Hello,

We sell toys online under our own brand and want a hand-worked toy car that changes into a standing robot, for children of five and up. Please design it for 100,000 a year. It should look like a turquoise GT racing coupe, with four round lamps, a mesh grille, bonnet vents, door mirrors and a rear wing.

Closed, it must fit our standard inner carton: 230 mm long, 115 wide and 90 high. The robot should stand at least 220 mm tall on its own feet and bend at hips, knees, shoulders and elbows. Postage limits the toy to 350 g with cells. It's played with indoors.

Most returns in this line come from toys that arrive half open or broken, and from limbs that go limp. So it ships as a closed car, ready to use, and must survive drops from 0.9 m. The closed car must carry 30 N from a child's hand on the roof. Each fist must hold our accessories, which have a 5 mm peg and weigh 15 g, with the arm stretched out. Poses should still hold after 1,000 changes of form, and no step of the change should need more than 15 N.

A press on the robot should start a light and a tune. Our sound chip runs on 4.5 V. Parents must be able to replace the cells, but children mustn't get at them. The toy must meet ASTM F963, EN 71 and EN IEC 62115, including a 0.45 N m twist on its joints.

The toy will sell at about 35 dollars, so we aim for 7.50 dollars ex works, tooling apart.

The factory is a general toy maker. It has die casting, blow and injection moulding, presses, wire forming, pad printing and sewing, and buys in turned and headed hardware, rubber goods, circuit boards and fasteners.

Kind regards,
Product manager

# The design

## What the brief loads

- Roof: 30 N, or 15 N a side. If the hand is over one axle, each of its wheels takes 15 N.
- Standing: 0.3 kg × 9.81 = 2.9 N, so 1.5 N a foot.
- Arm: 15 g at full reach.
- Joints: 0.45 N m against every stop.
- Carton: nothing may hang open, and thin details must lie inside the car's outline.

## Which part of the car becomes the legs

| Layout | At the brief's limits | Result |
|---|---|---|
| Car stands on its tail, arms flip out | Up to 230 mm tall, but no hips or knees | Can't be posed |
| Tail becomes the legs, bonnet the chest | The roof covers the tail, so cabin and glazing must split to free two legs | More large mouldings; loses on cost |
| Front halves become the legs, noses the feet | Nose, bonnet and tail are split, but the cabin stays whole | Chosen |

The side panels ride on the shoulders and the cabin folds onto the back.

Robot height is sole to ankle 36, ankle to knee 64, thigh 45, hip to waist 18, waist to head fold 55, neck and head 28: 246 mm. Of this, 30 mm comes from a slide in each shin. Without it the robot is 216 mm tall and misses the target.

Sole and splitter share one plane, 72 mm long. The upright body's middle plane falls 34 mm from its front end and 38 mm from its rear, and the ankles let the robot lean forward to offset the cabin on its back.

## Joints that don't go limp

Ball joints are cheap, but they turn every way, and body panels have to return to one place. Ratchets everywhere would need a disc and spring at each joint. I use plain pinned hinges, with ratchets only at hip and shoulder swing.

In a hinge, a plastic tongue grips a solid steel pin. Its eye is 0.05 mm under the pin, ±0.035, and the pin is held to −0.01/+0.02. With one pin size the loosest pair would be only 0.005 mm tight, so eyes gauged looser than their middle size get pins 0.035 mm thicker. Every pair is therefore tight, by 0.04 to 0.105 mm. The mould's core pins are lapped after first shots, and eyes and pins are gauged.

A ratchet has twelve 45° teeth at 4.75 mm mean radius. Its spring rate is 4.7 N/mm, and 3.6 mm of compression gives 17 N. With friction of 0.2, 17 × 4.75 × 1.5 = 0.12 N m, rising to about 0.14 as the teeth climb.

O-rings brake waist, neck, arm swivel and fist. No motor is needed: a hand works every axis. Indoor use needs no seals.

The loads below use mass allowances of 55 g a leg, 35 g an arm with its panel, and 45 g for the cabin. Holding torques are estimates still to be tested; the lower figure is for relaxed plastic. The loosest pair of pin and eye holds 0.04 / 0.05 = 0.8 of them.

| Axis | Needs, N m | Holds, N m |
|---|---|---|
| Ankle | 1.5 N × 49 mm = 0.07, at the point of tipping | 0.11–0.21 |
| Knee | 1.5 N × 45 mm = 0.07, deep crouch | 0.12–0.23 |
| Hip swing | 55 g × 90 mm = 0.05, leg lifted | 0.14 |
| Hip spread | half of that at 30° = 0.025 | 0.08–0.17 |
| Shoulder swing | 35 g × 45 mm + 15 g × 92 mm = 0.03 | 0.14 |
| Shoulder lift | 15 g × 46 mm + 15 g × 92 mm = 0.02 | 0.09–0.17 |
| Elbow | 10 g × 26 mm + 15 g × 52 mm = 0.01 | 0.09–0.19 |
| Arm swivel | 0.01, elbow bent | 0.03 |
| Fist | 15 g × 12 mm = 0.002 | 0.05 |
| Head fold | 8 g × 16 mm = 0.001 | 0.09–0.19 |
| Cabin link | 45 g × 100 mm = 0.045 | 0.16–0.34, two pins |
| Side panel | 20 g × 30 mm = 0.006 | 0.12–0.24 |
| Waist, neck | none when upright | 0.10, 0.02 |

## Keeping the car shut and stiff

The car is cut across at the doors, just where a hand on the roof bends it. A tab on each door enters two notched fins on the shin, 11 mm apart. With 15 N right over the seam, the moment is 15 × 34 × 84 / 118 = 363 N mm. The tab is 1.8 × 9 mm, so the stress is 363 / 24.3 = 15 MPa, well under the roughly 40 MPa at which ABS yields.

A peg and a snap finger join the shins. The windscreen stands on a ledge of the bonnet, and its finger snaps under the cowl. Both fingers are estimated to let go at 7 N. Drawing the legs out frees the door tabs.

The tyres are 103 mm across and the mirrors 102, so a carton wall meets the tyres first. The wing's end plates stay just under the roof.

The front is split, so no axle can run through it. Each wheel turns on its own 2.5 mm stub.

## Light, sound and cells

Three AAA cells don't fit beside board and speaker: the shoulder ratchets leave only 18 mm between them. Three LR44 cells give 4.5 V in a trough 20.6 mm long.

These cells have about 12 ohm inside. An 8 ohm speaker would pull them to 4.5 × 8 / 20 = 1.8 V; 32 ohm leaves 4.5 × 32 / 44 = 3.3 V. Asleep, the chip draws 3 µA, so 150 mAh would last 50,000 h, more than five years.

The chest button presses a silicone dome with a carbon pill. The battery door has a hook and a captive screw. Four leads end in two plugs of different makes, which can't be swapped. All stay in the torso and cross no joint.

## Materials and processes at 100,000 a year

| Pieces | Material | Process and what it asks |
|---|---|---|
| Car skin, robot shells, feet, wheels | ABS, coloured through; a tougher grade for noses, bonnets and thighs, its turquoise matched to the rest | Injection moulding; 1.8 mm skin, 1.6 mm shells, 1.2 mm ribs, draft |
| Knee slider, hip yoke, ratchet disc, shoulder peg, upper arm, neck | Acetal, for sliding and wear; a tougher grade for the hip yoke | Injection moulding; slides for teeth and posts |
| Glazing, lens | Polycarbonate | Injection moulding; the glazing includes the cabin's snap finger |
| Contact dome | Silicone | Moulded onto the carbon pill |
| 19 hinge and keeper pins, 4 stub axles | C10C steel, nickelled | Cold heading, then knurling; the 17 pins that brake hinges come in two thicknesses |
| Contacts | Brass, nickelled | Stamping; tail bent in place |
| Springs | Spring steel | Coiling |
| Sound board | FR4 | Etched and populated |
| Screws, O-rings, speaker, cells, plugs | – | Bought |

Thighs, sliders and arms are the same left and right. One screw size serves 31 places, and one 2.5 × 10 mm pin, in its two thicknesses, serves 11.

## Building and opening it

1. Build feet, thighs, legs, arms and head as separate groups. Snap the legs together.
2. Push the two hip yokes together over their shared spring, lay them in the pelvis and close it.
3. Fit lens, button, speaker and board in the chest; fit contacts and cabin link to the back.
4. Lay arms and pelvis in the chest, plug in the cells' leads and screw on the back. Fit cells and door.
5. Pin on head and side panels. Slide the legs onto yokes and door tabs, and pin the hips.
6. Pin on the cabin with its glazing and wing.

The owner opens only the battery door. Pressed pins aren't meant to come out.

## Check against the brief

| Target | Verdict |
|---|---|
| 230 × 115 × 90 mm closed | Met: 206 × 103 × 80 |
| Turquoise GT coupe with lamps, grille, vents, mirrors and wing | Met: all are drawn, with four round lamps |
| Robot 220 mm, posable | Met: 246 mm, with all four joints asked for |
| 350 g | Met by estimate: 300 g |
| 30 N on the roof | Door tab 15 MPa; whole car to be tested |
| 5 mm peg, 15 g, arm out | Met by estimate: sideways, the loosest shoulder holds 0.09 × 0.8 = 0.07 N m against 0.02; sprung 4.8 mm bore, holding to be tested |
| 0.45 N m twist | To be tested; estimated yield is 0.6 at the ankle stop, 0.7 at hip spread, 0.9 at the shoulder's backward stop |
| 15 N a step | Not shown: both legs are drawn out together, so each may take 15 / 2 = 7.5 N. Click fingers 5.8 mm wide would take 5–12 N a leg; the knee sliders' are 3.4 mm wide, and 3.4 / 5.8 of that is 2.9–7.0 N, or 6–14 N for both, before friction in slides and door tabs. The tightest head fold needs about 0.19 × 0.105 / 0.05 / 0.028 = 14 N at the crown. Both are too near 15 N to trust an estimate, and must be measured on first shots. The weakest finger holds no more than the robot's weight of 2.9 N, so finger and notch need closer limits, which the model doesn't set yet; whether the car stays shut in a drop, and one drawn-out leg still carries the robot, has to be tested |
| 1,000 changes, 0.9 m drops, arriving shut | In a deep crouch the loosest knee holds 0.09 N m by estimate, against 0.07; all to be tested |
| 4.5 V, light and tune, child-safe cells | 4.5 V nominal met; the chip at 3.3 V under load, and the safety standards, to be tested |
| 7.50 dollars | Not costed: prices for moulded and bought pieces, gauging and assembly must be added up before release; whole cabin, plain hinges, shared pieces, few fastener sizes and unpainted plastic serve it |

Weak spots, of which only the second needs no further test:

- With one pin size, the loosest pin and eye pairs would hold only 0.1 of the table's figures. That is 0.01–0.02 N m at ankle and knee: barely enough to stand upright, and too little for a deep crouch or a lean to the tipping point. Nor would such a shoulder hold an accessory out sideways. Pinned hinges can't be tightened, hence the thicker pins for loose eyes: the loosest ankle holds 0.11 × 0.04 / 0.05 = 0.09 N m. The forks that hold these pins are stretched by 0.065 mm instead of 0.03. That strains a 2.5 mm eye by 0.065 / 2.5 = 2.6%, and the tightest tongue by 0.105 / 2.5 = 4.2%, while ABS yields at 2 to 2.5%. Eyes in ABS therefore need acetal bushes or less squeeze, neither of which is drawn yet, and forks and tongues must be tested for cracks.
- The eye limits are finer than usual moulding scatter, so gauging is a standing cost, and so are sorting and the second pin diameter.
- A child pressing 20 N on the heel puts 20 × 0.049 = 1.0 N m on the ankle, past its stop's 0.6. At the hip, 20 N sideways on the sole gives 20 × 0.145 = 2.9 N m, past 0.7. A broken leg can cut, so the pieces that meet at both stops are moulded in tougher grades, which bend rather than splinter: nose and bonnet at the ankle, thigh and yoke at the hip. A bent leg is still a spoilt toy, so both joints must also let go before their stops yield; the model has no such release. I take the ABS to be a tenth softer and weaker than the usual grade, and the acetal a third; the torques above allow for it. Overloaded samples have to be checked for sharp edges, and the stops again at 0.45 N m.

## Limp limbs, stiff slides and legs that snap

The model that follows shows every pin in its thinner size; the thicker ones are sorted in at assembly. Three changes hold up its release: ankles and hips that let go, less strain on the ABS eyes, and closer limits for click fingers and notches. So do three tests above all: overloaded legs for sharp edges, because a child could be hurt, stretched forks and tongues for cracks, and the narrow click fingers in drops and under the robot's weight.

design.py (build123d, millimetres) builds the pieces and their assembly, and ends with product, the parts list, where each made piece names the folder of its shop programs. Its other words: bodies: what moves as one, the first standing still; joins: how the copies of a body hold; joints: a tree, each at 0 in the pose drawn; followers: pushed along until they touch; rolls: how it runs on the floor; springs: their two ends; cables: drawn only; order: each copy with the way it comes from, and how far; show: about six seconds of the product at work; along: threaded on before the wire is fixed; limbs: a latch, tab or flap that bends as part of its piece; carries: the load of its use; yearly: how many are made in a year; spec: the ratings, loads, sizes and flows of such a product; drives: what moves each axis; tools: tool points with their payload; tolerances: datums, sizes and fits that matter, by piece. Part 1 of 3:

FILE: design.py
"""Transforming robot car, drawn in its car form. The front halves are the legs, the noses the feet; the side panels ride on the shoulders and the cabin on the back."""
import functools
import math

from build123d import *


# ---- Moulding
DRAFT, FIT_DRAFT = 1.0, 0.6
SKIN, WALL, RIB = 1.8, 1.6, 1.2  # car panels, robot shells, ribs
SEAM, INNER_EDGE, GROOVE_WIDE, GROOVE_DEEP = 0.3, 0.2, 0.6, 0.5
PLAY, SLIDE_PLAY, GLUE_GAP, LEAD_IN = 0.15, 0.1, 0.2, 0.3  # a side where pieces run, and in the guides that carry; on the diameter where they are bonded; chamfer

# ---- Fastenings
PIN_D, LEG_PIN_D, PIN_LONG, ANKLE_PIN_LONG, PANEL_PIN_LONG = 2.5, 3, 10, 16, 18  # solid pins, pressed in up to the head
PIN_COLLAR, PIN_HEAD_HIGH, PIN_POINT, KNURL_LONG = 1.2, 0.8, 0.8, 3  # the head's diameter over the shank's; the knurl under it locks the pin in the first cheek
TIGHT, BRAKE, EYE_R = 0.03, 0.05, 3  # under the pin: the eye in a cheek, and the eye in a tongue, which brakes the hinge; the mould's core pins are lapped to size after the first shots
BRAKE_BAND, PIN_BAND = (-0.035, 0.035), (-0.01, 0.02)  # limits of a tongue's eye, and of a pin over its nickel; eyes gauged over their middle size get pins 0.035 thicker, so every pair is at least 0.04 tight
WAIST_RING, NECK_RING, SWIVEL_RING, WRIST_RING, SQUEEZE = (10, 1.5), (5, 1.5), (5.5, 1.5), (5, 1), 0.2  # O-rings that brake the swivels: bore, cord
TONGUE, FORK_GAP, FORK = 1.8, 1.95, 5.2  # half widths of the pinned hinges
PANEL_TONGUE, PANEL_FORK = 5.5, 9  # the side panel's hinge is wider: it carries a wheel and the whole door
SCREW_D, SCREW_LONG, SCREW_HEAD, PILOT, CLEARANCE = 2.2, 6.5, 4.2, 1.7, 2.4
SPRING_SCREW_D, SPRING_SCREW_LONG, SPRING_SCREW_WASHER, SPRING_SCREW_PILOT = 2.3, 8, 8, 1.9
BOSS, TOWER, COUNTERBORE, SEAT, SPIGOT, PILOT_DEEP = 4.6, 7.4, 4.8, 1.5, 1.0, 5.8

# ---- Wheels
FRONT_AXLE, WHEELBASE, TRACK = 44, 118, 90
REAR_AXLE = FRONT_AXLE + WHEELBASE
WHEEL_R, WHEEL_WIDE, TREADS, TREAD_DEEP, ARCH_R = 19, 13, 48, 0.6, 20.5
AXLE_D, AXLE_LONG, AXLE_HEAD, AXLE_HEAD_HIGH, AXLE_BOSS = 2.5, 12, 5, 1.0, 6
AXLE_SEAT, HUB_LONG, END_PLAY, CARRIER_THICK = 44, 5.2, 0.4, 3
SILL, BELT, DOOR_SEAM, TAIL = 11.5, 55, 78, 199

# ---- Axes, as they lie in the car form
SPINE = 35  # height of the robot's middle plane
ANKLE = (15, 26, 45.9)
LEG_X, KNEE_Y, LEG_SLIDE, THIGH_LONG, HIP_TO_WAIST = 17.8, 60, 30, 45, 18
HIP_Y = KNEE_Y + THIGH_LONG
WAIST_Y = HIP_Y + HIP_TO_WAIST
ARM_X, SHOULDER_UP, BLOCK_LONG, UPPER_ARM_LONG, FOREARM_LONG, GRIP = 32, 42, 25, 15, 40, 12
SHOULDER_Y = WAIST_Y + SHOULDER_UP
ELBOW_Y = SHOULDER_Y - BLOCK_LONG - UPPER_ARM_LONG
WRIST_Y = ELBOW_Y - FOREARM_LONG
PANEL_PIN = (40.5, SHOULDER_Y, 50)
FOLD_UP, FOLD_BACK, NECK_LONG = 55, 10.1, 3.5  # head fold from the waist and the middle plane; fold to chin
LINK_X, LINK_UP, LINK_BACK, LINK_LONG, LINK_SLOPE = 17, 45, 14.5, 35, 14.2
LINK_PIN = (0, WAIST_Y + LINK_UP, SPINE + LINK_BACK)
AXLE_TIP = AXLE_SEAT + END_PLAY + HUB_LONG - AXLE_LONG  # the floor of the axle's bore, which stops the press and leaves the wheel its end play
CABIN_PIN = (0, LINK_PIN[1] + LINK_LONG * math.cos(math.radians(LINK_SLOPE)), LINK_PIN[2] + LINK_LONG * math.sin(math.radians(LINK_SLOPE)))

# ---- Car body: each row is a station and the poles of half its section
DECK = [  # bonnet and fenders; y: (x, z) from the centre line to the sill
    (-4, [(0, 42.6), (10, 42.6), (18, 41.2), (24, 38.6), (33, 38.8), (41, 38.8), (47.3, 35), (48.2, 26), (48.5, 16), (48.8, 4)]),
    (12, [(0, 46.3), (10, 46.3), (19, 45.2), (25, 42.6), (33, 43.2), (41.5, 43.9), (48.3, 41), (48.8, 30), (49, 17), (49.3, 4)]),
    (28, [(0, 49.7), (11, 49.7), (21, 48.8), (29, 46.6), (35.5, 46.9), (42.5, 47.6), (49.5, 45.4), (49.6, 34), (49.8, 18), (50.1, 4)]),
    (45, [(0, 52.6), (12, 52.6), (24, 51.6), (33, 49.8), (38, 49.8), (44, 50.3), (49.9, 48.4), (50, 36), (50.2, 19), (50.5, 4)]),
    (62, [(0, 55.4), (13, 55.4), (27, 54.4), (37, 52.9), (41, 52.6), (45.5, 52.8), (49.5, 50.2), (49.7, 37), (49.9, 19), (50.2, 4)]),
    (80, [(0, 58.8), (14, 58.8), (29, 57.4), (39, 55.8), (43, 55.3), (46.3, 54.8), (49.2, 51), (49.5, 38), (49.8, 19), (50.1, 4)]),
]
FACE = [  # front face; z: (x, y) from the centre line round the corner
    (2, [(0, 0.9), (9, 0.9), (20, 2.8), (31, 7.4), (41, 12), (49, 18), (56, 29)]),
    (16, [(0, 1.4), (9, 1.4), (20, 3.3), (31, 7.9), (41, 12.5), (49, 18.5), (56, 29.5)]),
    (30, [(0, 2.1), (9, 2.1), (20, 4), (31, 9), (41, 13.8), (49, 19.6), (56, 30.5)]),
    (44, [(0, 3.8), (9, 3.8), (20, 5.9), (31, 11.4), (41, 16.4), (49, 22), (56, 32.5)]),
    (58, [(0, 6.8), (9, 6.8), (20, 9.2), (31, 15.2), (41, 20.4), (49, 26), (56, 36)]),
]
BROW_R = 3
ROOF = [  # y, crown, drop from the crown to the roof's edge, half width at the belt line
    (60, 51.4, 10.6, 44.6), (72, 59.9, 10.0, 44.6), (84, 68.3, 8.0, 44.6), (96, 75.4, 4.9, 44.6), (108, 79.1, 2.7, 44.6), (120, 80.2, 2.3, 44.6), (132, 79.9, 2.3, 44.6),
    (144, 78.4, 2.6, 44.5), (156, 75.7, 3.0, 44.2), (168, 71.6, 3.4, 43.2), (180, 66.4, 3.0, 41.6), (192, 62.4, 1.9, 38.2), (204, 61.4, 1.5, 32.5),
]
TUMBLEHOME = 0.38
FLANK = [  # door, rear quarter and tail half; z: (x, y) from the door's front edge to the centre of the tail
    (4, [(50.1, 70), (50, 95), (49.4, 122), (50.8, 148), (50.8, 174), (49.4, 190), (44, 200), (30, 202.2), (12, 203.2), (-3, 203.8)]),
    (20, [(49.9, 70), (49.7, 95), (48.8, 122), (50.9, 148), (50.9, 174), (49.4, 191), (44, 201.4), (30, 203.6), (12, 204.6), (-3, 205.2)]),
    (34, [(49.6, 70), (49.5, 95), (48.9, 122), (50.7, 148), (50.7, 174), (49, 191), (43.6, 200.8), (30, 203), (12, 204), (-3, 204.6)]),
    (44, [(49.2, 70), (49.1, 95), (48.7, 122), (50, 148), (49.8, 174), (47.8, 190), (42.4, 199.8), (29, 201.8), (12, 202.8), (-3, 203.4)]),
    (51, [(48, 70), (47.8, 95), (47.5, 122), (48, 148), (46.9, 174), (43.8, 189), (39, 198.8), (28, 200.2), (12, 201.1), (-3, 201.7)]),
    (57, [(43.2, 70), (43.3, 95), (43.4, 122), (43.6, 148), (41.8, 173), (38.6, 188), (34.5, 197.4), (26, 198.2), (12, 199), (-3, 199.6)]),
]

# ---- Front details: plan (x, y) or front view (x, z)
NOSE_SEAM = [(-1, 11), (11.4, 12.5), (10.2, 28.85), (19.1, 28.85), (19.1, 22.5), (20.5, 14.2), (23.7, 12.8), (39.5, 20.6), (45, 22.2), (53, 29.6)]
KNUCKLE_R, KNUCKLE_RIBS, ANKLE_LUGS = 2.7, [(11.4, 14), (15.9, 18.5)], [(6.3, 10), (19.5, 23.5)]
WEB_X, WEB_FOOT, WEB_HEEL = (16.6, 18.3), 24.8, (10, 28)  # carries the knuckle down the nose's face and bears on the foot
GRILLE_FRAME = [(-1, 30), (15.6, 29.9), (17.6, 40.8), (9, 41.3), (-1, 41.5)]
GRILLE_MOUTH = [(-1, 31.1), (14.6, 31), (16.1, 39.7), (9, 40.2), (-1, 40.4)]
INTAKE = [(-1, 16.6), (21.1, 16.7), (19.6, 23.3), (-1, 23.3)]
SIDE_INTAKE = [(26.7, 16.8), (37.4, 16.8), (36.1, 23.4), (27.1, 23.2)]
SCOOP_X, SCOOP_Y = (22.6, 27.4), (3.9, 8.1)
SURROUND = [(21.5, 12.4), (44.9, 12.4), (44.2, 16.6), (43.1, 20), (41.6, 23), (40.2, 24.7), (38.7, 25.6), (36.8, 25.9), (18.8, 25.2), (18.2, 24.6), (-1, 24.5), (-1, 23), (19.5, 23)]
BLADE = [(-1, 14.8), (33, 14.8), (38, 15.1), (40.6, 16), (38, 16.7), (33, 16.6), (-1, 16.4)]
LIP = [(-1, 9), (52, 9), (52, 12.2), (34.6, 12.6), (33, 13.4), (-1, 14)]
LIP_PLAN = [(0, 0), (9, 0), (20, 1.7), (32, 6.4), (42, 10.8), (49.3, 16.5), (50, 22), (50.3, 27)]
LIP_UNDER, LIP_SLOPE = 11.8, 4
FACE_GROOVE = [(18.9, 25), (20.2, 32), (21.3, 37), (24.2, 44)]
LAMPS = [(28.5, 8.7, 37.2, 7.4, 27), (39, 15, 39.3, 5.4, 32)]  # x, y, z, diameter, angle of the lens in plan
MESH_PITCH, MESH_BAR, SLAT_PITCH = (2.6, 2.0), 0.5, 1.3
BONNET_GROOVE = [(23.7, 12.8), (28.6, 28), (34, 45), (39.3, 62), (43.4, 79)]
VENT = [(13.8, 35.5), (28.2, 34.5), (33.2, 60), (18.2, 58.5)]
VENT_FLOOR = [(32, 46.8), (40, 47.6), (44, 50), (62, 54.4)]  # (y, z)
WASHER_JET = (31, 64.5, 3.6, 2.6)  # x, y, wide, long
COWL = (68, 38, 76.6)  # y on the centre line; x and y of the windscreen's corner
TAB_X, TAB_Y, TAB_Z = 33.4, (30, 36), 6.2
FOOT_SCREWS, HEEL, SOLE_X, SOLE_THICK, SOLE_RIBS = [(9, 10.5, 27.2), (30, 16.5, 28.6), (22.3, 13.1, 33.6)], 72, (0.5, 33), 2.4, (3, 17, 28)
SHIN_SCREWS, SHIN_TOP, KEEPER_RIBS = [(5.0, 33.5), (5.0, 62), (30.6, 68)], 41, (LEG_X - 6.1, LEG_X + 6.1)
LINING, LINING_THICK = SKIN + PLAY, 1.2  # grille and glazing lie this far under the skin

# ---- Locks of the car form
DOOR_TAB_X, DOOR_TAB_Z, DOOR_TAB_TIP = (45.5, 47.3), 33, 64
DOOR_FINS, FIN_THICK = [(66, 2.2), (DOOR_SEAM - 1, 4.5)], 2  # y of each notched fin on the shin, and half the tab's height there
LEDGE_X, LEDGE_Z, LEDGE_RAMP = (8.5, 26), (52.8, BELT - 0.2), 74.5  # under the windscreen's foot
CATCH_HALF, CATCH_Y, CATCH_Z, CATCH_BITE = 4, (69.1, 70.4), 44.7, 0.7  # the windscreen's finger, and the lower edge of the wall that it snaps under
LOCK_PEG = (52, 33, 3)  # y, z, diameter
LATCH_Y, LATCH_HALF, LATCH_ROOT, LATCH_BITE = 41.5, 2, 9.2, 0.55  # the finger that snaps the shins together

# ---- Cabin details
WINDSCREEN = [(0, 62), (39.4, 62), (38, 77), (36.2, 89), (33.7, 99.6), (32.2, 100.6), (22, 98.6), (11, 97.5), (0, 97.2)]
REAR_WINDOW = [(0, 148), (25, 148.5), (28.5, 151), (28.5, 174), (25, 177), (0, 179)]
SIDE_WINDOW = [(91.5, 60), (101, 68), (112, 72.6), (124, 74), (139, 73), (154, 69), (166, 62.5), (171, 56)]  # (y, z) along its upper edge
WIPERS = [[(-22.7, 71.5), (-22.7, 74.3), (-10, 72.2), (0, 71.6), (6, 70.6), (11.6, 69.5), (11.2, 68.9), (0, 68.6), (-10, 69.1)],
          [(12, 69.8), (12, 72.6), (22, 73.8), (30, 75.6), (34.9, 76.7), (34.7, 75.6), (24, 71.9)]]
WIPER_ENDS = [[(-24, BELT), (11.7, BELT), (11.7, 57.8), (7, 59.7), (0, 61.5), (-24, 62)], [(11, BELT), (35, BELT), (35, 57.3), (32, 58.8), (23, 62), (11, 62)]]  # (x, z): each arm falls to its pivot
WIPER_BLADES = [[(-37.2, 77.4), (-37.2, 78.6), (-22.2, 74), (-22.2, 72.8)], [(2, 70.9), (2, 72.1), (12.5, 72.3), (12.5, 71.1)]]
MIRROR_X, MIRROR_Y, MIRROR_Z, MIRROR_THICK, MIRROR_HEEL, MIRROR_REST = (44.7, 50.9), 88, (56.9, 63.8), 3.8, 1, 46.5
GLAZING_END, GLAZING_FLOAT = 183, 0.4  # the float is on the diameter of its cups and screw holes
PILLAR_SCREW, QUARTER_SCREW, PILLAR_BOSS_REACH = (39.5, MIRROR_Y, BELT + SEAT), (32, 178, 57.8), 4
GLAZING_SCREWS = [(side * x, y, z) for x, y, z in (PILLAR_SCREW, QUARTER_SCREW) for side in (-1, 1)]  # one at each corner, so that the glazing braces the pillars and the tail
WING_HALF, WING_Y, WING_Z, WING_THICK, END_PLATE_Z = 45.8, (186, 202), 75.6, 3, (73.2, 79.4)
WING_POST, WING_POST_HALF, WING_TENON_HALF, WING_TENON_LONG = (28, 190.6, 63.6), (2.2, 4.4), (1.6, 3.9), 5.5

# ---- The robot under the skin
JOURNAL, RATCHET_D, CLICKS, TOOTH, LUG_R, LUG_HALF, EAR_HALF = 8, 12, 12, 0.8, 7.5, 1.6, 1.0  # hip and shoulder ratchets
TOOTH_FACE, DISC_BACK, EAR_BACK, DISC_TRAVEL = -4.3, -6.0, -7.3, 1.0  # from the housing's outer face
RATCHET_POST, HIP_SWING, HIP_SPREAD, SHOULDER_BACK, BACK_STOP_TOP = 5.2, 60, 30, 30, -3.6
SPRING_D, SPRING_WIRE, SPRING_COILS, SPRING_FITTED, SPRING_FREE = 7.4, 0.8, 3, 7, 10.6
LEG_HALF, LEG_DEEP, LEG_BEVEL, LEG_LEAD_IN, THIGH_SCREW, YOKE_TAIL = 7, 8, 1.8, 1, (0, -22), 13
SLIDER_LONG, SLIDER_EAR, CLICK_Y, CLICK_ROOT, CLICK_HIGH, CLICK_HALF = 34, 3.5, -24.5, -11.5, 0.8, 1.7
SHIN_X, SHIN_Y, SHIN_FLOOR = (0.4, 35.5), (KNEE_Y - SLIDER_LONG - 2, DOOR_SEAM), SPINE - LEG_DEEP - SLIDE_PLAY
SHIN_UNDER, WHEEL_WEB_TOP = SHIN_FLOOR - SKIN, 33.5
PELVIS_HALF, PELVIS_DEEP, PELVIS_BEVEL, PELVIS_SCREWS = 9.5, 10, 1.8, [(0, -10.8), (0, 10.8)]
PELVIS = [(0, -17), (4.5, -17), (PELVIS_HALF, -10.5), (PELVIS_HALF, 11), (20, 11), (19, HIP_TO_WAIST + 0.06), (0, HIP_TO_WAIST + 0.06)]
WAIST_D, WAIST_FLANGE, WAIST_LUG, WAIST_FLOOR = 10, 14, 8.6, WALL + 0.15  # the floor is the torso's, under the ring
FLANGE_Y = WAIST_FLOOR + WAIST_RING[1] * (1 - SQUEEZE)
TORSO_HALF, TORSO_LONG, BACK_DEEP, BELLY_DEEP, CHEST_DEEP, TORSO_BEVEL = 24.4, 52, 10, 14, 18, 2.2
TORSO = [(0, 0.1), (16, 0.1), (18, 6), (22, 18), (TORSO_HALF, 26), (TORSO_HALF, TORSO_LONG - 2), (TORSO_HALF - 2, TORSO_LONG), (0, TORSO_LONG)]
BREASTPLATE = [(0, 24), (9, 24), (20.8, 30), (20.8, 49), (0, 49)]
TORSO_SCREWS = [(12.6, 4.8), (-12.6, 4.8), (4.9, 47), (-4.9, 47)]
CELL_D, CELL_LONG, CELLS, CELL_AT = 11.6, 5.4, 3, (15, 2.3)  # LR44, IEC 60086
TROUGH_HALF, TROUGH_Y, TROUGH_FLOOR, DOOR_LEDGE, DOOR_SCREW_Y = 10.3, (8.9, 21.1), -3.6, BACK_DEEP - WALL, 25.4
DOOR = [(0, 7.3), (9.6, 7.3), (14, 10.5), (14, 21), (6, 29), (0, 29)]
CONTACT_X, CONTACT_THICK, CONTACT_WIDE, CONTACT_HIGH, CONTACT_GROOVE = 9.85, 0.3, 13.2, 11.6, 0.7
TAIL_WIDE, TAIL_HOLE, TAIL_BEND, TAIL_LEG = 3, 1, 0.3, 4.2
CONTACT_TAIL = round(WALL + math.pi / 2 * (TAIL_BEND + CONTACT_THICK / 2) + TAIL_LEG, 1)  # before it is bent
CELL_SPRING_D, CELL_SPRING_WIRE, CELL_SPRING_COILS, CELL_SPRING_FREE = 5, 0.4, 3, 6.5
CELL_SPRING_FITTED, RETAINER_D, RETAINER_THICK = 2 * CONTACT_X - CELLS * CELL_LONG, 4, 0.5
BOARD_HALF, BOARD_Y, BOARD_Z, BOARD_THICK, BOARD_SCREWS = 14, (22.5, 44), -9.6, 1.0, [(9.3, 31), (-9.3, 31)]
BUTTON_Y, BUTTON_D, BUTTON_TRAVEL, DOME_D, DOME_HIGH, DOME_PRELOAD, PILL_GAP, LAMP_Y, LENS_D = 32.6, 7.4, 1.2, 7, 4, 0.3, 0.45, 41, 4.4
PILL_D, PILL_THICK = 2.5, 0.5
SPEAKER_Y, SPEAKER_D, SPEAKER_HIGH = 13.8, 20, 4
BATTERY_SOCKET_AT, SPEAKER_SOCKET_AT, PLUG_PROUD = (-7.5, 25.4), (7.5, 25.4), 1.1
BATTERY_SOCKET, SPEAKER_SOCKET = (4.5, 3.5, 4.5), (4.25, 3.2, 4.2)  # JST ZH and Molex PicoBlade, so that the plugs can't be swapped
ARM_HALF, ARM_DEEP, SHOULDER_R, SWIVEL_D, KEEPER_AT, SWIVEL_RING_UP, BRACKET_TOP = 6, 7, 5.5, 8, (4, 5.5), 9.6, 1.3
FOREARM_HALF, FOREARM_DEEP, FOREARM_BEVEL, FOREARM_SCREW, WRIST_R, WRIST_EYE, FIST_BORE = 9, 7, 1.6, (-12.2, 0), 4, BOSS + 2 * PLAY, 4.8
FIST_MOUTH, FIST_TAB, WRIST_SCREW = -17.5, 11.5, (-FOREARM_LONG, 0)
HEAD = [(0, 0), (6, 0), (9.3, 4.5), (9.3, 7), (10.8, 8), (10.8, 17.5), (9.3, 19), (8.4, 22), (5, 24.5), (0, 24.5)]
WRIST_GAP = TONGUE + WRIST_RING[1] * (1 - SQUEEZE)
HEAD_DEEP, HEAD_BEVEL, HEAD_SCREW, NECK_D = 9.9, 2.0, (0, 13), 5
LINK_HALF, LINK_BAR, LINK_SWING = 2, (25.5, 29), 150


# ---------------------------------------------------------------- sketches and features
PLANES = {"X": Plane.YZ, "Y": Plane.XZ, "Z": Plane.XY}
CUT, KEEP = Mode.SUBTRACT, Mode.INTERSECT


def polygon(points, r=0.0):
    """A closed outline, its corners rounded by r."""
    turning = sum(a[0] * b[1] - b[0] * a[1] for a, b in zip(points, [*points[1:], points[0]]))
    with BuildSketch() as sketch:
        Polygon(*(points if turning > 0 else points[::-1]), align=None)
        if r:
            fillet(sketch.vertices(), r)
    return sketch.sketch


def symmetric(half, r=0.0):
    """An outline from its half at x >= 0."""
    square = [p for p, beside in ((half[0], half[1]), (half[-1], half[-2])) if p[0] == 0 and p[1] == beside[1]]
    return polygon([p for p in half if p not in square] + [(-u, v) for u, v in half[::-1] if u], r)


def rectangle(u0, u1, v0, v1, r=0.0):
    return polygon([(u0, v0), (u1, v0), (u1, v1), (u0, v1)], r)


def circle(u, v, d):
    with BuildSketch() as sketch:
        with Locations((u, v)):
            Circle(d / 2)
    return sketch.sketch


def oval(u, v, wide, high):
    with BuildSketch() as sketch:
        with Locations((u, v)):
            SlotOverall(wide, high)
    return sketch.sketch


def stroke(points, wide):
    """A band of that width along a line of points."""
    line = [Vector(*p) for p in points]
    across = [(line[min(k + 1, len(line) - 1)] - line[max(k - 1, 0)]).normalized().cross(Vector(0, 0, wide / 2)) for k in range(len(line))]
    return polygon([tuple(p)[:2] for p in [p + a for p, a in zip(line, across)] + [p - a for p, a in zip(line, across)][::-1]])


def grown(sketch, by):
    """The outline moved outward, or inward if negative."""
    if not by:
        return sketch
    face = Face(sketch.face().outer_wire().offset_2d(by, kind=Kind.INTERSECTION))
    return Sketch([face if face.normal_at().Z > 0 else -face])


def prism(sketch, axis, start, end, draft=DRAFT):
    """The sketch, which is (y, z), (x, z) or (x, y), extruded along that axis. It has its size at start and narrows toward end."""
    way = Vector(*(float(axis == name) for name in "XYZ"))
    plane = Plane(way * start, PLANES[axis].x_dir, PLANES[axis].z_dir)
    ahead, solids = way * math.copysign(1, end - start), []
    for face in (plane * sketch).faces():
        solid = extrude(face, abs(end - start), dir=ahead, mode=Mode.PRIVATE).solid()
        walls = [f for f in solid.faces() if abs(f.normal_at().dot(way)) < 0.5]
        solids.append(solid.draft(walls, Plane(way * start, z_dir=ahead), draft) if draft else solid)
    return Part(solids)


def parted(sketch, axis, low, high, parting=0.0, draft=DRAFT):
    """A prism that is widest at the parting and narrows both ways."""
    return prism(sketch, axis, parting, high, draft) + prism(sketch, axis, parting, low, draft)


def pad(sketch, axis, start, end, draft=DRAFT):
    add(prism(sketch, axis, start, end, draft))


def pocket(sketch, axis, start, end, draft=DRAFT):
    add(prism(sketch, axis, start, end, draft), mode=CUT)


def hole(u, v, d, axis, start, end, draft=0.0):
    pocket(circle(u, v, d), axis, start, end, draft)


def bore(u, v, d, axis, start, end, draft=0.0):
    """A hole that takes a screw, pin or peg, with its lead-in."""
    hole(u, v, d, axis, start, end, draft)
    hole(u, v, d + 2 * LEAD_IN, axis, start, start + math.copysign(LEAD_IN + 0.1, end - start), 45)


def eye(u, v, axis, start, end, d=PIN_D, tight=TIGHT):
    """The hole for a hinge's pin, which goes in at start."""
    bore(u, v, d - tight, axis, start, end)


def flare(middle, gap, mouth, way):
    """The lead-in of a fork that opens that way at mouth, as points (across, along)."""
    return [(middle + side * (gap + out), mouth + way * along) for side, out, along in ((-1, -0.1, -0.9), (1, -0.1, -0.9), (1, 0.6, 0.2), (-1, 0.6, 0.2))]


def block(x0, x1, y0, y1, z0, z1):
    return prism(rectangle(x0, x1, y0, y1), "Z", z0, z1, 0)


def turned(profile, axis):
    """A half section (along the axis, radius), revolved."""
    section = polygon(profile if axis == "X" else [(r, a) for a, r in profile])
    return revolve(Plane.XZ * section if axis == "Z" else section, getattr(Axis, axis), mode=Mode.PRIVATE)


def cup(sketch, axis, depth, bevel):
    """Half a shell as one solid: drafted from the parting, with a bevel round its face."""
    solid = prism(sketch, axis, 0, depth).solid()
    face = solid.faces().sort_by(getattr(Axis, axis))[-1 if depth > 0 else 0]
    return Part([solid.chamfer(bevel, None, face.edges())])


def cup_room(sketch, axis, depth, bevel):
    return cup(grown(sketch, -WALL), axis, depth - math.copysign(WALL, depth), bevel - 0.6 * WALL)


def other_side(part):
    """The mirror image, for the right side of the car."""
    with BuildPart() as twin:
        add(part.mirror(Plane.YZ))
    return twin.part


def spline(points):
    spans = len(points) - 3
    return Edge.make_bspline(points, [0] * 3 + list(range(spans + 1)) + [spans] * 3, 3)


def sculpted(rows, axis, inset, closing=()):
    """A solid lofted along Y or Z through spline sections, its skin moved in by inset. Straight lines through closing shut each section."""
    place = (lambda s, u, v: Vector(u, s, v)) if axis == "Y" else (lambda s, u, v: Vector(u, v, s))
    net = [[place(station, *pole) for pole in poles] for station, poles in rows]
    wires, way = [], place(1, 0, 0)
    for i, row in enumerate(net):
        middle, poles = sum(row, Vector()) / len(row), []
        for j, pole in enumerate(row):
            along = sum(((row[k + 1] - row[k]).normalized() for k in (j - 1, j) if 0 <= k < len(row) - 1), Vector())
            normal = along.cross(net[min(i + 1, len(net) - 1)][j] - net[max(i - 1, 0)][j]).normalized()
            flat = normal - way * normal.dot(way)
            poles.append(pole - flat * (inset / flat.dot(flat)) * math.copysign(1, flat.dot(pole - middle)))
        corners = [poles[-1], *(place(rows[i][0], *c) for c in closing), poles[0]]
        wires.append(Wire([spline(poles), *(Edge.make_line(a, b) for a, b in zip(corners, corners[1:]))]))
    return Part([Solid.make_loft(wires)])


def whole(half):
    return [(-u, v) for u, v in half[:0:-1]] + half


# ---------------------------------------------------------------- the car's skin
@functools.cache
def deck(inset):
    return sculpted([(y, whole(poles)) for y, poles in DECK], "Y", inset)


@functools.cache
def face(inset):
    return sculpted([(z, whole(poles)) for z, poles in FACE], "Z", inset, [(60, 90), (-60, 90)])


@functools.cache
def front(inset):
    """Nose, bonnet and fender of the left side as one solid; the outer one has its brow rounded."""
    solid = (deck(inset) & face(inset)).solid()
    if inset == 0:
        solid = solid.fillet(BROW_R, [e for e in solid.edges() if e.center().Z > 15 and e.center().Y < 30])
    return Part([solid]) & block(-2 - inset, 60, -10, 79 + inset / 2, 8 - inset, 70)


@functools.cache
def greenhouse(inset):
    rows = []
    for y, crown, drop, half in ROOF:
        side = lambda z: (half - (z - BELT) * TUMBLEHOME, z)
        edge = side(crown - drop)
        rows.append((y, whole([(0, crown), (0.35 * edge[0], crown), (0.7 * edge[0], crown - 0.4 * drop), (edge[0] - 3, crown - 0.8 * drop), edge, side(edge[1] - 4), side((edge[1] + 21) / 2), side(25)])))
    return sculpted(rows, "Y", inset)


@functools.cache
def flank(inset):
    return sculpted(FLANK, "Z", inset, [(-3 - inset, 70)])


def layer(sketch, outer, inner):
    """The part of a front-view outline that lies between two depths under the front face."""
    return (prism(sketch, "Y", -3, 30, 0) & face(outer)) - face(inner)


def arch(axle):
    """A wheel arch in side view, opening a little toward the sill."""
    with BuildSketch() as sketch:
        with BuildLine():
            top = CenterArc((axle, WHEEL_R), ARCH_R, 2, 176)
            Polyline(top @ 1, (axle - ARCH_R - 0.6, 2), (axle + ARCH_R + 0.6, 2), top @ 0)
        make_face()
    return sketch.sketch


def ahead_of_cowl(gap):
    """In plan, all that lies in front of the windscreen's foot and the door seams."""
    middle, x, y = COWL
    radius = (x * x + (y - middle) ** 2) / (2 * (y - middle))
    return rectangle(-60, 60, -10, DOOR_SEAM - gap) - circle(0, middle + radius, 2 * (radius + gap))


def nose_plan():
    return polygon([(-1, -8), (53, -8), *NOSE_SEAM[::-1]])


@functools.cache
def nose_bounds():
    """The nose's share of the front: ahead of the stepped seam, beside the centre seam, clear of the wheel."""
    with BuildPart() as bounds:
        pad(grown(nose_plan(), -SEAM / 2), "Z", 2, 60, 0)
        pocket(polygon([(-9, -9), (SEAM / 2 - 0.1, -9), (SEAM / 2 + 0.3, 29), (-9, 29)]), "Z", 0, 62, 0)
        pocket(arch(FRONT_AXLE), "X", 30, 60, 0)
    return bounds.part


def underside(y):
    """The plane that the robot stands on: the splitter and the sole both lie in it."""
    return LIP_UNDER - y * math.tan(math.radians(LIP_SLOPE))


def under_lip(end=30):
    return prism(polygon([(-4, underside(-4)), (end, underside(end)), (end, -5), (-4, -5)]), "X", -60, 60, 0)


def nose_openings():
    """Grille mouth, intakes and lamp holes, as the cavity forms them."""
    mouths = [prism(polygon(points, 0.5), "Y", start, start + 14) for points, start in ((GRILLE_MOUTH, -1), (INTAKE, -1), (SIDE_INTAKE, 3))]
    return mouths + [prism(circle(x, z, d + 0.6), "Y", y - 4, y + 7) for x, y, z, d, _ in LAMPS]


@functools.cache
def make_nose_left():
    _, pin_y, pin_z = ANKLE
    with BuildPart() as nose:
        add(front(0))
        for outline, r, proud, root in ((GRILLE_FRAME, 1.0, 1.0, 6), (SURROUND, 0, 0.9, 21), (BLADE, 0, 1.8, 16)):
            add(prism(polygon(outline, r), "Y", root, -2, FIT_DRAFT) & face(-proud))
        with BuildSketch(Plane.XY.offset(8)) as splitter:
            with BuildLine():
                edge = add(spline(whole(LIP_PLAN)))
                Line(*((side * LIP_PLAN[-1][0], LIP_PLAN[-1][1]) for side in (-1, 1)))
            make_face()
        add(extrude(amount=8, mode=Mode.PRIVATE) & prism(polygon(LIP), "Y", 8, -2, FIT_DRAFT).fuse(prism(polygon(LIP), "Y", 8, 28, -FIT_DRAFT)))
        add(front(SKIN), mode=CUT)
        add(under_lip(), mode=CUT)
        add(nose_bounds(), mode=KEEP)
        add(prism(stroke(FACE_GROOVE, GROOVE_WIDE), "Y", 0, 14, 0) - front(0).moved(Location((0, GROOVE_DEEP, -0.3))), mode=CUT)
        for x, y, z, d, _ in LAMPS:
            add(prism(circle(x, z, d + 1.9), "Y", y - 4, y + 5) - face(GROOVE_DEEP), mode=CUT)
        add(prism(polygon([(SCOOP_X[0], SCOOP_Y[0]), (SCOOP_X[1], SCOOP_Y[1]), (SCOOP_X[1], 2), (SCOOP_X[0], 2)]), "Z", 16, 24, 0) & prism(rectangle(22, 28, 17, 23.1), "Y", 2, 9), mode=CUT)
        add(nose_openings(), mode=CUT)
        # Ankle knuckle: two ribs under the tongue, which is rounded about the pin
        rib = polygon([(5, 41.2), (pin_y, pin_z - KNUCKLE_R), (pin_y + 3, pin_z - KNUCKLE_R), (pin_y + 3, 52), (5, 52)])
        for x0, x1 in KNUCKLE_RIBS:
            add(prism(rib, "X", x0 - 1, x1 + 1, 0) & prism(rectangle(x0, x1, 38, 54), "Y", pin_y + 3, 4, -FIT_DRAFT) & front(SKIN - 0.5))
        web = polygon([(3, WEB_FOOT), (WEB_HEEL[0], WEB_FOOT), (WEB_HEEL[0], WEB_HEEL[1] + 0.5), (pin_y - 1.5, 42.4), (pin_y - 1.5, pin_z - 2), (3, pin_z - 2)])
        add(prism(web, "X", WEB_X[0] - 1, WEB_X[1] + 1, 0) & prism(rectangle(*WEB_X, WEB_FOOT + 0.3, 54), "Y", pin_y, 3, -FIT_DRAFT) & front(SKIN - 0.5))
        pocket(rectangle(pin_y, pin_y + 5, pin_z - 5, pin_z + 6) - circle(pin_y, pin_z, 2 * KNUCKLE_R) - polygon([(pin_y, pin_z), (pin_y - 1, pin_z + 7), (pin_y - 3, pin_z)]), "X", 8, 21, 0)
        hole(pin_y, pin_z, PIN_D - BRAKE, "X", 8, 21)
        eye(pin_y, pin_z, "X", KNUCKLE_RIBS[0][0] - 0.05, 13, tight=BRAKE)
        for x, y, z in FOOT_SCREWS:
            add(prism(circle(x, z, BOSS), "Y", y, 0, -DRAFT) & face(SKIN - 0.5))
            bore(x, z, PILOT, "Y", y, y - PILOT_DEEP)
    return nose.part


@functools.cache
def make_grille_left():
    """Mesh grille and intake slats of one side, trapped between nose and foot."""
    outline = [(INNER_EDGE, 15), (39, 15), (38, WEB_FOOT - 0.2), (WEB_X[0] - 0.4, WEB_FOOT - 0.2), (WEB_X[0] - 0.4, 40.9), (INNER_EDGE, 41.2)]
    (wide, high), centre = MESH_PITCH, rectangle(INNER_EDGE + 0.1, 45, 0, 50)
    with BuildSketch() as mesh:
        add(grown(polygon(GRILLE_MOUTH), -0.35) & centre)
        with Locations([(1.9 + wide * (i + j % 2 / 2), 32.4 + high * j / 2) for j in range(8) for i in range(5 + (j % 2 == 0 and j > 3))]):
            add(polygon([(MESH_BAR - wide / 2, 0), (0, MESH_BAR * 0.7 - high / 2), (wide / 2 - MESH_BAR, 0), (0, high / 2 - MESH_BAR * 0.7)]), mode=CUT)
    with BuildSketch() as slats:
        with Locations([(0, 17.3 + k * SLAT_PITCH) for k in range(5)]):
            add(rectangle(INNER_EDGE + 0.1, 40, -0.35, 0.35))
        add(grown(polygon(INTAKE), -0.35) + grown(polygon(SIDE_INTAKE), -0.35), mode=KEEP)
    with BuildPart() as grille:
        add(layer(polygon(outline), LINING, LINING + LINING_THICK))
        add(layer(mesh.sketch, LINING - 0.8, LINING + 0.5))
        add(layer(slats.sketch, LINING - 0.5, LINING + 0.5))
        x, y, z = FOOT_SCREWS[0]
        hole(x, z, BOSS + 0.4, "Y", 0, y)
    return grille.part


def foot_cups():
    """The foot's room for the nose's bosses and web."""
    slot = lambda low, end: prism(rectangle(WEB_X[0] - 0.3, WEB_X[1] + 0.3, low, 45), "Y", end, 0, -FIT_DRAFT)
    return [prism(circle(x, z, BOSS + 0.3), "Y", y, 0, -DRAFT) for x, y, z in FOOT_SCREWS] + [slot(WEB_FOOT - 0.1, WEB_HEEL[0]) + slot(WEB_HEEL[1] + 0.3, 17)]


@functools.cache
def make_foot_left():
    """The bulkhead behind the nose, with both lamps, and the sole that lies under the shin."""
    outline = [(INNER_EDGE, 12), (38, 12), (38, 30), (41.4, 34), (41.4, 39.3), (28, 39.5), (INNER_EDGE, 39.5)]
    back = LINING + LINING_THICK + 0.1
    with BuildPart() as foot:
        add(layer(polygon(outline), back, back + WALL))
        add(prism(rectangle(WEB_X[0] - 1.8, WEB_X[1] + 1.8, WEB_FOOT - 2.6, WEB_HEEL[1]), "Y", WEB_HEEL[0] + SKIN, 0, -DRAFT) & face(back + 0.5))
        sole = polygon([(3, underside(3)), (HEEL, underside(HEEL)), (HEEL, underside(HEEL) + SOLE_THICK), (3, underside(3) + SOLE_THICK)])
        add(prism(sole, "X", -2, 40, 0) & prism(rectangle(*SOLE_X, 0, 20), "Y", 2, HEEL + 1, FIT_DRAFT) & face(back + 0.2))
        for x in SOLE_RIBS:
            rib = prism(polygon([(3, underside(3) + 1), (HEEL - 2, underside(HEEL) + 1), (HEEL - 2, underside(HEEL) + SOLE_THICK + 0.8), (24, 22), (3, 23)]), "X", x - 2, x + 2, 0)
            add(rib & prism(rectangle(x - 1.25, x + 1.25, 5, 30), "Y", 3, HEEL, FIT_DRAFT) & face(back + 0.5))
        for x, y, z in FOOT_SCREWS:
            add(prism(circle(x, z, TOWER), "Y", y + SEAT, 0, -DRAFT) & face(back + 0.5))
            hole(x, z, CLEARANCE, "Y", y - 1, y + SEAT)
        add(foot_cups(), mode=CUT)
        for x, y, z, d, angle in LAMPS:
            inward, radius = Vector(-math.sin(math.radians(angle)), math.cos(math.radians(angle)), -0.15).normalized(), 1.6 * d
            lens = Solid.make_sphere(radius).moved(Location(Vector(x, y - 0.6, z) + inward * radius))
            add((prism(circle(x, z, d - 0.1), "Y", y - 4, y + 9, -FIT_DRAFT) & lens) - face(back + WALL - 0.1))
            add(prism(circle(x, z, d - 2.8), "Y", y + 12, y - 3) & face(1.4), mode=CUT)
    return foot.part


def vent(by):
    """The bonnet vent's hollow; grown by the wall it is the bulge under it."""
    floor = [(y, z - by) for y, z in VENT_FLOOR]
    return prism(grown(polygon(VENT, 2.5), by + 0.8), "Z", 58, 43, 8) & prism(polygon([(30, floor[0][1]), *floor[1:], (66, floor[-1][1] + 1), (66, 60), (30, 60)]), "X", 5, 45, 0)


@functools.cache
def bonnet_bounds():
    """The bonnet half's share of the front. Its edges lean in, so the cavity forms them."""
    plan = (ahead_of_cowl(SEAM / 2) & rectangle(SEAM / 2, 58, 0, 90)) - grown(nose_plan(), SEAM / 2)
    return prism(plan, "Z", 48, 62, FIT_DRAFT).fuse(prism(plan, "Z", 48, SILL, -FIT_DRAFT))


def ledge_plan():
    return rectangle(*LEDGE_X, 60, DOOR_SEAM) - ahead_of_cowl(2.5)


def catch_face():
    """The back of the wall under the cowl, as (y, z) from its lower edge up. It leans as the windscreen's finger swings."""
    return [(CATCH_Y[0] - 0.2, CATCH_Z), (COWL[0] - 0.3, BELT + 0.2)]


@functools.cache
def make_bonnet_left():
    _, pin_y, pin_z = ANKLE
    with BuildPart() as bonnet:
        add(front(0))
        add(front(SKIN) - vent(WALL), mode=CUT)
        add(vent(0), mode=CUT)
        add(prism(stroke(BONNET_GROOVE, GROOVE_WIDE + 0.2), "Z", 40, 60, 0) - deck(GROOVE_DEEP), mode=CUT)
        add(prism(oval(*WASHER_JET), "Z", 53.6, 56, 12) & deck(-0.4))
        under = front(SKIN - 0.5) - vent(0.8)
        for x0, x1 in ANKLE_LUGS:
            cheek = prism(circle(pin_y, pin_z, 2 * KNUCKLE_R) + rectangle(pin_y - KNUCKLE_R - 0.1, pin_y + KNUCKLE_R + 0.1, pin_z, 52), "X", x0 - 1, x1 + 1, 0)
            add(cheek & prism(rectangle(x0, x1, pin_y - KNUCKLE_R, pin_y + KNUCKLE_R), "Z", 50, 42) & under)
            gusset = prism(polygon([(pin_y + 1.4, pin_z - 2.3), (pin_y + 8, pin_z - 2.3), (pin_y + 20, 51), (pin_y + 1.4, 51)]), "X", x0, x1, 0)
            add(gusset & prism(rectangle(x0 + 0.2, x0 + 2.2, pin_y + 1.6, 50), "Z", 43, 52, -FIT_DRAFT) & under)
        # Ribs that keep the knee slider down over the shin's whole length
        ribs = [prism(rectangle(x - RIB / 2, x + RIB / 2, 31, DOOR_SEAM - 0.3), "Z", SPINE + LEG_DEEP + SLIDE_PLAY, 58, -FIT_DRAFT) for x in KEEPER_RIBS]
        add([rib & under for rib in ribs])
        x, y = SHIN_SCREWS[1]
        add(prism(rectangle(x - RIB / 2, x + RIB / 2, y + 1.5, COWL[0] - 0.6), "Z", CATCH_Z + 0.5, 58, -FIT_DRAFT) & under)
        wall = prism(rectangle(0.7, 6.5, 60, 75), "Z", CATCH_Z - 1, 58, -FIT_DRAFT)
        add(wall & block(0, 10, COWL[0] - 1, 75, 50, BELT + 0.2))
        for x, y in SHIN_SCREWS:
            add(prism(circle(x, y, BOSS), "Z", SHIN_TOP, 58, -FIT_DRAFT) & under)
            bore(x, y, PILOT, "Z", SHIN_TOP, 48.5 if y < 50 else 53, FIT_DRAFT)
        add(bonnet_bounds(), mode=KEEP)
        pocket(arch(FRONT_AXLE), "X", 40, 60, 0)
        # The ledge that the windscreen stands on, and the wall that its finger snaps under
        (low, high), (edge, top) = LEDGE_Z, catch_face()
        add(prism(ledge_plan(), "Z", low, high + 1) & prism(polygon([(60, low - 1), (DOOR_SEAM + 2, low - 1), (DOOR_SEAM + 2, low + 0.3), (LEDGE_RAMP, high), (60, high)]), "X", 0, 40, 0))
        add([rib & block(0, 40, COWL[0] - 2, 80, 40, low + 0.5) for rib in ribs])
        add(prism(polygon([edge, top, (top[0] - WALL, top[1]), (edge[0] - WALL, edge[1])]), "X", 0, 10, 0) & wall)
        hole(pin_y, pin_z, PIN_D + PIN_COLLAR + 0.3, "X", 0, ANKLE_LUGS[0][0])
        eye(pin_y, pin_z, "X", ANKLE_LUGS[0][0], ANKLE_LUGS[0][0] + ANKLE_PIN_LONG + 0.1)
    return bonnet.part


def panel_outline():
    return polygon([(DOOR_SEAM + 0.6, SILL), (215, SILL), (215, BELT - SEAM), (DOOR_SEAM + SEAM / 2, BELT - SEAM)])


@functools.cache
def panel_bounds():
    """The side panel's share of the flank. Its edges lean in, so the cavity forms them."""
    outline = panel_outline()
    return prism(outline, "X", 30, 56, FIT_DRAFT).fuse(prism(outline, "X", 30, SEAM, -FIT_DRAFT))


def rear_arch():
    return prism(arch(REAR_AXLE), "X", TRACK / 2 - WHEEL_WIDE / 2 - 0.5, 56, -DRAFT)


def door_tab():
    """In side view: a point, a land for each of the shin's fins, and the root."""
    (front_y, thin), (rear_y, thick) = DOOR_FINS
    half = [(DOOR_TAB_TIP, 1.2), (front_y - 1, thin), (front_y + 2.5, thin), (rear_y - 2, thick), (DOOR_SEAM + 2, thick)]
    return polygon([(y, DOOR_TAB_Z - z) for y, z in half] + [(y, DOOR_TAB_Z + z) for y, z in half[::-1]])


@functools.cache
def make_side_panel_left():
    """Door, rear quarter and half the tail, with the rear wheel's carrier."""
    pin_x, pin_y, pin_z = PANEL_PIN
    well = TRACK / 2 - WHEEL_WIDE / 2 - 0.5
    with BuildPart() as panel:
        add(flank(0))
        add(prism(polygon([(82, 10), (139, 10), (139, 17), (134, 15.6), (82, 14.6)]), "X", 46, 53) & flank(-0.8))  # sill
        add(prism(oval(122, 46, 9, 2.2), "X", 46, 53) & flank(-0.9))  # door handle
        add(prism(oval(29, 45, 17, 6), "Y", 196, 208) & flank(-0.7))  # tail lamp
        add(prism(oval(30, 17.5, 12, 5), "Y", 198, 209) & flank(-1.2))  # exhaust
        add(flank(SKIN), mode=CUT)
        add(prism(oval(29, 45, 14.6, 3.6), "Y", 208, 196) - flank(0), mode=CUT)
        add(prism(oval(30, 17.5, 9.6, 2.6), "Y", 209, 198) - flank(0.3), mode=CUT)
        add(prism(rectangle(-2, 14, 24, 33, 1), "Y", 208, 198) - flank(GROOVE_DEEP), mode=CUT)  # number plate
        add(prism(stroke([(127, 17.5), (133, 30), (134.5, 44), (133, 56)], GROOVE_WIDE), "X", 40, 53, 0) - flank(GROOVE_DEEP), mode=CUT)
        inside = flank(SKIN - 0.6)
        carrier = grown(arch(REAR_AXLE), WALL) & rectangle(130, 195, 13.5, 24.5)
        add(prism(carrier, "X", well - CARRIER_THICK, 52, -DRAFT) & inside)
        for side in (-1, 1):  # the fork on the shoulder peg
            y0, y1 = sorted((pin_y + side * (PANEL_TONGUE + PLAY), pin_y + side * PANEL_FORK))
            cheek = prism(circle(pin_x, pin_z, 2 * EYE_R) + polygon([(pin_x, pin_z - EYE_R), (52, pin_z - 7), (52, pin_z + 3.4), (pin_x, pin_z + EYE_R)]), "Y", y0 - 1, y1 + 1, 0)
            add(cheek & prism(rectangle(y0, y1, 40, 56), "X", 48, 36, FIT_DRAFT).fuse(prism(rectangle(y0, y1, 40, 56), "X", 48, 52, -FIT_DRAFT)) & inside)
        add(prism(rectangle(pin_y - PANEL_TONGUE - 1, pin_y + PANEL_TONGUE + 1, pin_z - 3.3, pin_z - 1.5), "X", pin_x + EYE_R + 0.1, 52, -DRAFT) & inside)  # its floor, the closed stop
        pocket(polygon([point[::-1] for point in flare(pin_y, PANEL_TONGUE + PLAY, pin_x - EYE_R, -1)]), "Z", pin_z - 4, pin_z + 4, 0)
        (inner, outer), tip, root = DOOR_TAB_X, DOOR_TAB_TIP, DOOR_FINS[1][1]
        pad(rectangle(DOOR_SEAM - 1, DOOR_SEAM + 7, DOOR_TAB_Z - root, DOOR_TAB_Z + root), "X", inner, 48.4, 0)
        pocket(rectangle(DOOR_SEAM + 2.2, DOOR_SEAM + 7 - RIB, DOOR_TAB_Z - root + RIB, DOOR_TAB_Z + root - RIB), "X", inner, outer + 0.2)
        add(panel_bounds(), mode=KEEP)
        # This tab lies behind the fender and in both notches of the shin, so door and leg are one beam until the legs are drawn out
        add(prism(door_tab(), "X", 44, 49, 0) & prism(polygon([(inner, tip), (outer - 0.9, tip), (outer, tip + 3), (outer, DOOR_SEAM + 2), (inner, DOOR_SEAM + 2)]), "Z", 20, 45, 0))
        add(rear_arch(), mode=CUT)
        pad(circle(REAR_AXLE, WHEEL_R, AXLE_BOSS), "X", well - 0.5, AXLE_SEAT)
        bore(REAR_AXLE, WHEEL_R, AXLE_D - TIGHT, "X", AXLE_SEAT, AXLE_TIP)
        eye(pin_x, pin_z, "Y", pin_y - PANEL_FORK, pin_y + PANEL_FORK + 0.5)
        foot = parted(rectangle(MIRROR_Y - 2, MIRROR_Y + 2, 50, MIRROR_Z[0] - 0.1, 1.2), "X", MIRROR_REST - 1.4, MIRROR_REST + 1.4, MIRROR_REST)  # the mirror's foot, rounded on top
        add((foot & prism(rectangle(MIRROR_REST - 1.45, MIRROR_REST + 1.45, 48, MIRROR_Z[0] - 0.05, 1.2), "Y", MIRROR_Y - 3, MIRROR_Y + 3, 0)) - flank(SKIN - 0.6))
    return panel.part


def windows(gap):
    """Windscreen, rear window and both side windows, less a gap all round."""
    tops = [prism(grown(symmetric(points), -gap), "Z", BELT - 1, 82, FIT_DRAFT if gap else -FIT_DRAFT) for points in (WINDSCREEN, REAR_WINDOW)]
    with BuildSketch() as side_window:
        with BuildLine():
            edge = Spline(*((y, z - gap) for y, z in SIDE_WINDOW))
            Polyline(edge @ 1, (SIDE_WINDOW[-1][0], 51), (SIDE_WINDOW[0][0], 51), edge @ 0)
        make_face()
        add(rectangle(SIDE_WINDOW[0][0] + gap + 0.2, SIDE_WINDOW[-1][0] - gap - 0.2, 52, 80), mode=KEEP)
    return tops + [prism(side_window.sketch, "X", side * 31, side * 50, 0) for side in (-1, 1)]

def mirror_housing():
    """The left door mirror. It grows out of the windscreen pillar, and is widest just above its underside."""
    (root, tip), (low, high) = MIRROR_X, MIRROR_Z
    with BuildSketch() as front_view:
        add(polygon([(38, BELT), (root, BELT), (root + 0.05, low), (tip, low), (tip - 0.1, high), (38, high)]))
        fillet(front_view.vertices().sort_by(Axis((0, 0, 0), (1, 1, 0)))[-1], 4)
        fillet(front_view.vertices().sort_by(Axis((0, 0, 0), (1, -1, 0)))[-1], MIRROR_HEEL)
    plan = rectangle(36, tip + 0.1, MIRROR_Y - MIRROR_THICK / 2, MIRROR_Y + MIRROR_THICK / 2, 1.2)
    return (prism(front_view.sketch, "Y", 80, 96, 0) & parted(plan, "Z", BELT, high + 1, low + MIRROR_HEEL)) - greenhouse(SKIN / 2)


@functools.cache
def cabin_bounds(end):
    return prism(rectangle(-55, 55, 60, end) - ahead_of_cowl(-SEAM / 2), "Z", BELT, 85)


def link_slots():
    return [prism(rectangle(side * LINK_X - FORK_GAP, side * LINK_X + FORK_GAP, TAIL - 3, TAIL + 1), "Z", BELT, CABIN_PIN[2] + 1.7, FIT_DRAFT) for side in (-1, 1)]


def wing_tenon(side, by=0.0):
    (x, y, _), (wide, long) = WING_POST, WING_TENON_HALF
    return rectangle(side * x - wide - by, side * x + wide + by, y - long - by, y + long + by, 1 + by)


def wing_sockets():
    z = WING_POST[2]
    return [prism(wing_tenon(side, GLUE_GAP / 2), "Z", z, z - WING_TENON_LONG - 0.5, FIT_DRAFT) + prism(wing_tenon(side, GLUE_GAP / 2 + LEAD_IN), "Z", z, z - LEAD_IN - 0.1, 45) for side in (-1, 1)]


def glazing_boss(x, y, d):
    """In plan. Those behind the mirrors run out into the windscreen's pillars."""
    return oval(x + math.copysign(PILLAR_BOSS_REACH / 2, x), y, d + PILLAR_BOSS_REACH, d) if y == MIRROR_Y else circle(x, y, d)


def make_cabin():
    _, pin_y, pin_z = CABIN_PIN
    with BuildPart() as cabin:
        add(greenhouse(0) & cabin_bounds(TAIL))
        add(greenhouse(SKIN) & prism(rectangle(-55, 55, 55, TAIL - SKIN), "Z", BELT - 1, 85), mode=CUT)
        add(windows(0) + link_slots(), mode=CUT)
        mirror_left = mirror_housing()
        add([mirror_left, mirror_left.mirror(Plane.YZ)])
        under = greenhouse(SKIN - 0.5)
        for x, y, z in GLAZING_SCREWS:
            add(prism(glazing_boss(x, y, BOSS), "Z", z, 82, -DRAFT) & under)
            bore(x, y, PILOT, "Z", z, z + PILOT_DEEP)
        for side in (-1, 1):  # wing sockets and the forks for the link
            z = WING_POST[2]
            add(parted(wing_tenon(side, 1.7), "Z", z - WING_TENON_LONG - 0.5, z, z - 2.4))
            for hand in (-1, 1):
                x0, x1 = sorted((side * LINK_X + hand * (FORK_GAP + 0.05), side * LINK_X + hand * FORK))
                cheek = prism(circle(pin_y, pin_z, 2 * EYE_R) + rectangle(TAIL - 1, pin_y, BELT, pin_z + EYE_R), "X", x0 - 1, x1 + 1, 0)
                add(cheek & parted(rectangle(x0, x1, TAIL - 1, 210), "Z", BELT, 62, pin_z))
            pocket(polygon(flare(side * LINK_X, FORK_GAP + 0.05, BELT, -1)), "Y", TAIL - 3, 210, 0)
            eye(pin_y, pin_z, "X", side * (LINK_X + FORK), side * (LINK_X - FORK - 0.3))
        add(wing_sockets(), mode=CUT)
    return cabin.part


def glazing_cups():
    return [prism(glazing_boss(x, y, BOSS + GLAZING_FLOAT), "Z", z, 82, -DRAFT) for x, y, z in GLAZING_SCREWS]


def catch_back():
    """The back of the windscreen's finger, as (y, z) from its tip up."""
    return [(CATCH_Y[1] - 0.2, CATCH_Z - 3.3), (CATCH_Y[1], BELT + 0.2)]


def make_glazing():
    """All four windows and the wipers as one smoked shell under the roof."""
    bounds = cabin_bounds(GLAZING_END)
    with BuildPart() as glazing:
        add(greenhouse(LINING) & bounds)
        add([pane & greenhouse(0.4) & bounds for pane in windows(PLAY)])
        add([prism(polygon(outline), "Z", 55.5, 66) & prism(polygon(end), "Y", 60, 85, 0) & greenhouse(-1.2) for outline, end in zip(WIPERS, WIPER_ENDS)])
        add([prism(polygon(outline), "Z", 55.5, 66) & greenhouse(-0.4) for outline in WIPER_BLADES])
        add(greenhouse(LINING + LINING_THICK), mode=CUT)
        for x, y, z in GLAZING_SCREWS:
            add(prism(glazing_boss(x, y, TOWER), "Z", z - SEAT, 82, -DRAFT) & greenhouse(LINING + 0.5))
            hole(x, y, SCREW_D + GLAZING_FLOAT, "Z", z - SEAT, z + 1)
        add(glazing_cups(), mode=CUT)
        # The finger snaps under the cowl with 4 N and lets go at 7 N
        y, reach, (tip, root) = CATCH_Y[0], CATCH_BITE + 0.2, catch_back()
        pad(polygon([(y, root[1]), (y, CATCH_Z + 0.1), (y - reach, CATCH_Z + 0.1 - reach), (y - reach, CATCH_Z - 1.2), (y + 0.5, tip[1]), tip, root]), "X", -CATCH_HALF, CATCH_HALF, 0)
    return glazing.part


def make_wing():
    (nose, tail), (x, y, z), (wide, long) = WING_Y, WING_POST, WING_POST_HALF
    with BuildSketch() as aerofoil:
        with BuildLine():
            Polyline((tail - 0.2, WING_Z + WING_THICK), (tail, WING_Z), (nose, WING_Z), (nose + 0.2, WING_Z + 0.8))
            ThreePointArc((nose + 0.2, WING_Z + 0.8), (nose + 8, WING_Z + WING_THICK - 0.3), (tail - 0.2, WING_Z + WING_THICK))
        make_face()
    end_plate = polygon([(nose - 1, WING_Z), (nose + 4, END_PLATE_Z[0]), (tail, END_PLATE_Z[0]), (tail + 1, WING_Z), (tail + 0.5, END_PLATE_Z[1]), (nose + 7, END_PLATE_Z[1])])
    with BuildPart() as wing:
        pad(aerofoil.sketch, "X", 1 - WING_HALF, WING_HALF - 1, 0)
        for side in (-1, 1):
            x0, x1 = sorted((side * (WING_HALF - WALL), side * WING_HALF))
            add(prism(end_plate, "X", x0 - 1, x1 + 1, 0) & parted(rectangle(x0, x1, nose - 2, tail + 2), "Z", 70, 82, WING_Z))
            pad(rectangle(side * x - wide, side * x + wide, y - long, y + long, 1.6), "Z", WING_Z + 0.3, z)
            pad(wing_tenon(side), "Z", z, z - WING_TENON_LONG, FIT_DRAFT)
            chamfer(wing.faces().filter_by(Plane.XY).filter_by_position(Axis.Z, 0, z - 1).sort_by(Axis.X)[-1].edges(), 0.4)
    return wing.part


def tread(radius, phase):
    step = 360 / TREADS
    return polygon([(r * math.cos(math.radians(a)), r * math.sin(math.radians(a))) for k in range(TREADS)
                    for r, a in ((radius - TREAD_DEEP, (k + phase - 0.36) * step), (radius, (k + phase - 0.26) * step), (radius, (k + phase + 0.26) * step), (radius - TREAD_DEEP, (k + phase + 0.36) * step))])


def make_wheel():
    """About Z, the outer face up. The tread rows are staggered at the parting and release along the axle."""
    half, hub = WHEEL_WIDE / 2, AXLE_SEAT + END_PLAY / 2 - TRACK / 2
    with BuildPart() as wheel:
        for side, phase in ((1, 0), (-1, 0.5)):
            pad(tread(WHEEL_R, phase), "Z", 0, side * half / 2, FIT_DRAFT)
            pad(tread(WHEEL_R - 0.45, phase), "Z", side * half / 2, side * half, 3)
        hole(0, 0, 2 * (WHEEL_R - 2.9), "Z", -half, half - 2.6, DRAFT)
        pad(circle(0, 0, AXLE_BOSS), "Z", half - 2.6, hub)
        pad(circle(0, 0, AXLE_BOSS + 3), "Z", half - 2.6, hub + HUB_LONG - 1.2)
        with BuildSketch() as dishes:  # ten spokes
            add(circle(0, 0, 28.6) - circle(0, 0, 10.4))
            with PolarLocations(0, 5):
                add([stroke([(3, side * 0.9), (15, side * 2.6)], 1.5) for side in (-1, 1)], mode=CUT)
        pocket(dishes.sketch, "Z", half, half - 1.2, 0)
        pocket(circle(0, 0, 31.2) - circle(0, 0, 30), "Z", half, half - 0.4, 0)
        hole(0, 0, AXLE_HEAD + 0.6, "Z", half, hub + HUB_LONG)
        bore(0, 0, AXLE_D + 0.2, "Z", hub + HUB_LONG, hub)
    return wheel.part


def make_nose_right():
    return other_side(make_nose_left())


def make_grille_right():
    return other_side(make_grille_left())


def make_foot_right():
    return other_side(make_foot_left())


def make_bonnet_right():
    return other_side(make_bonnet_left())
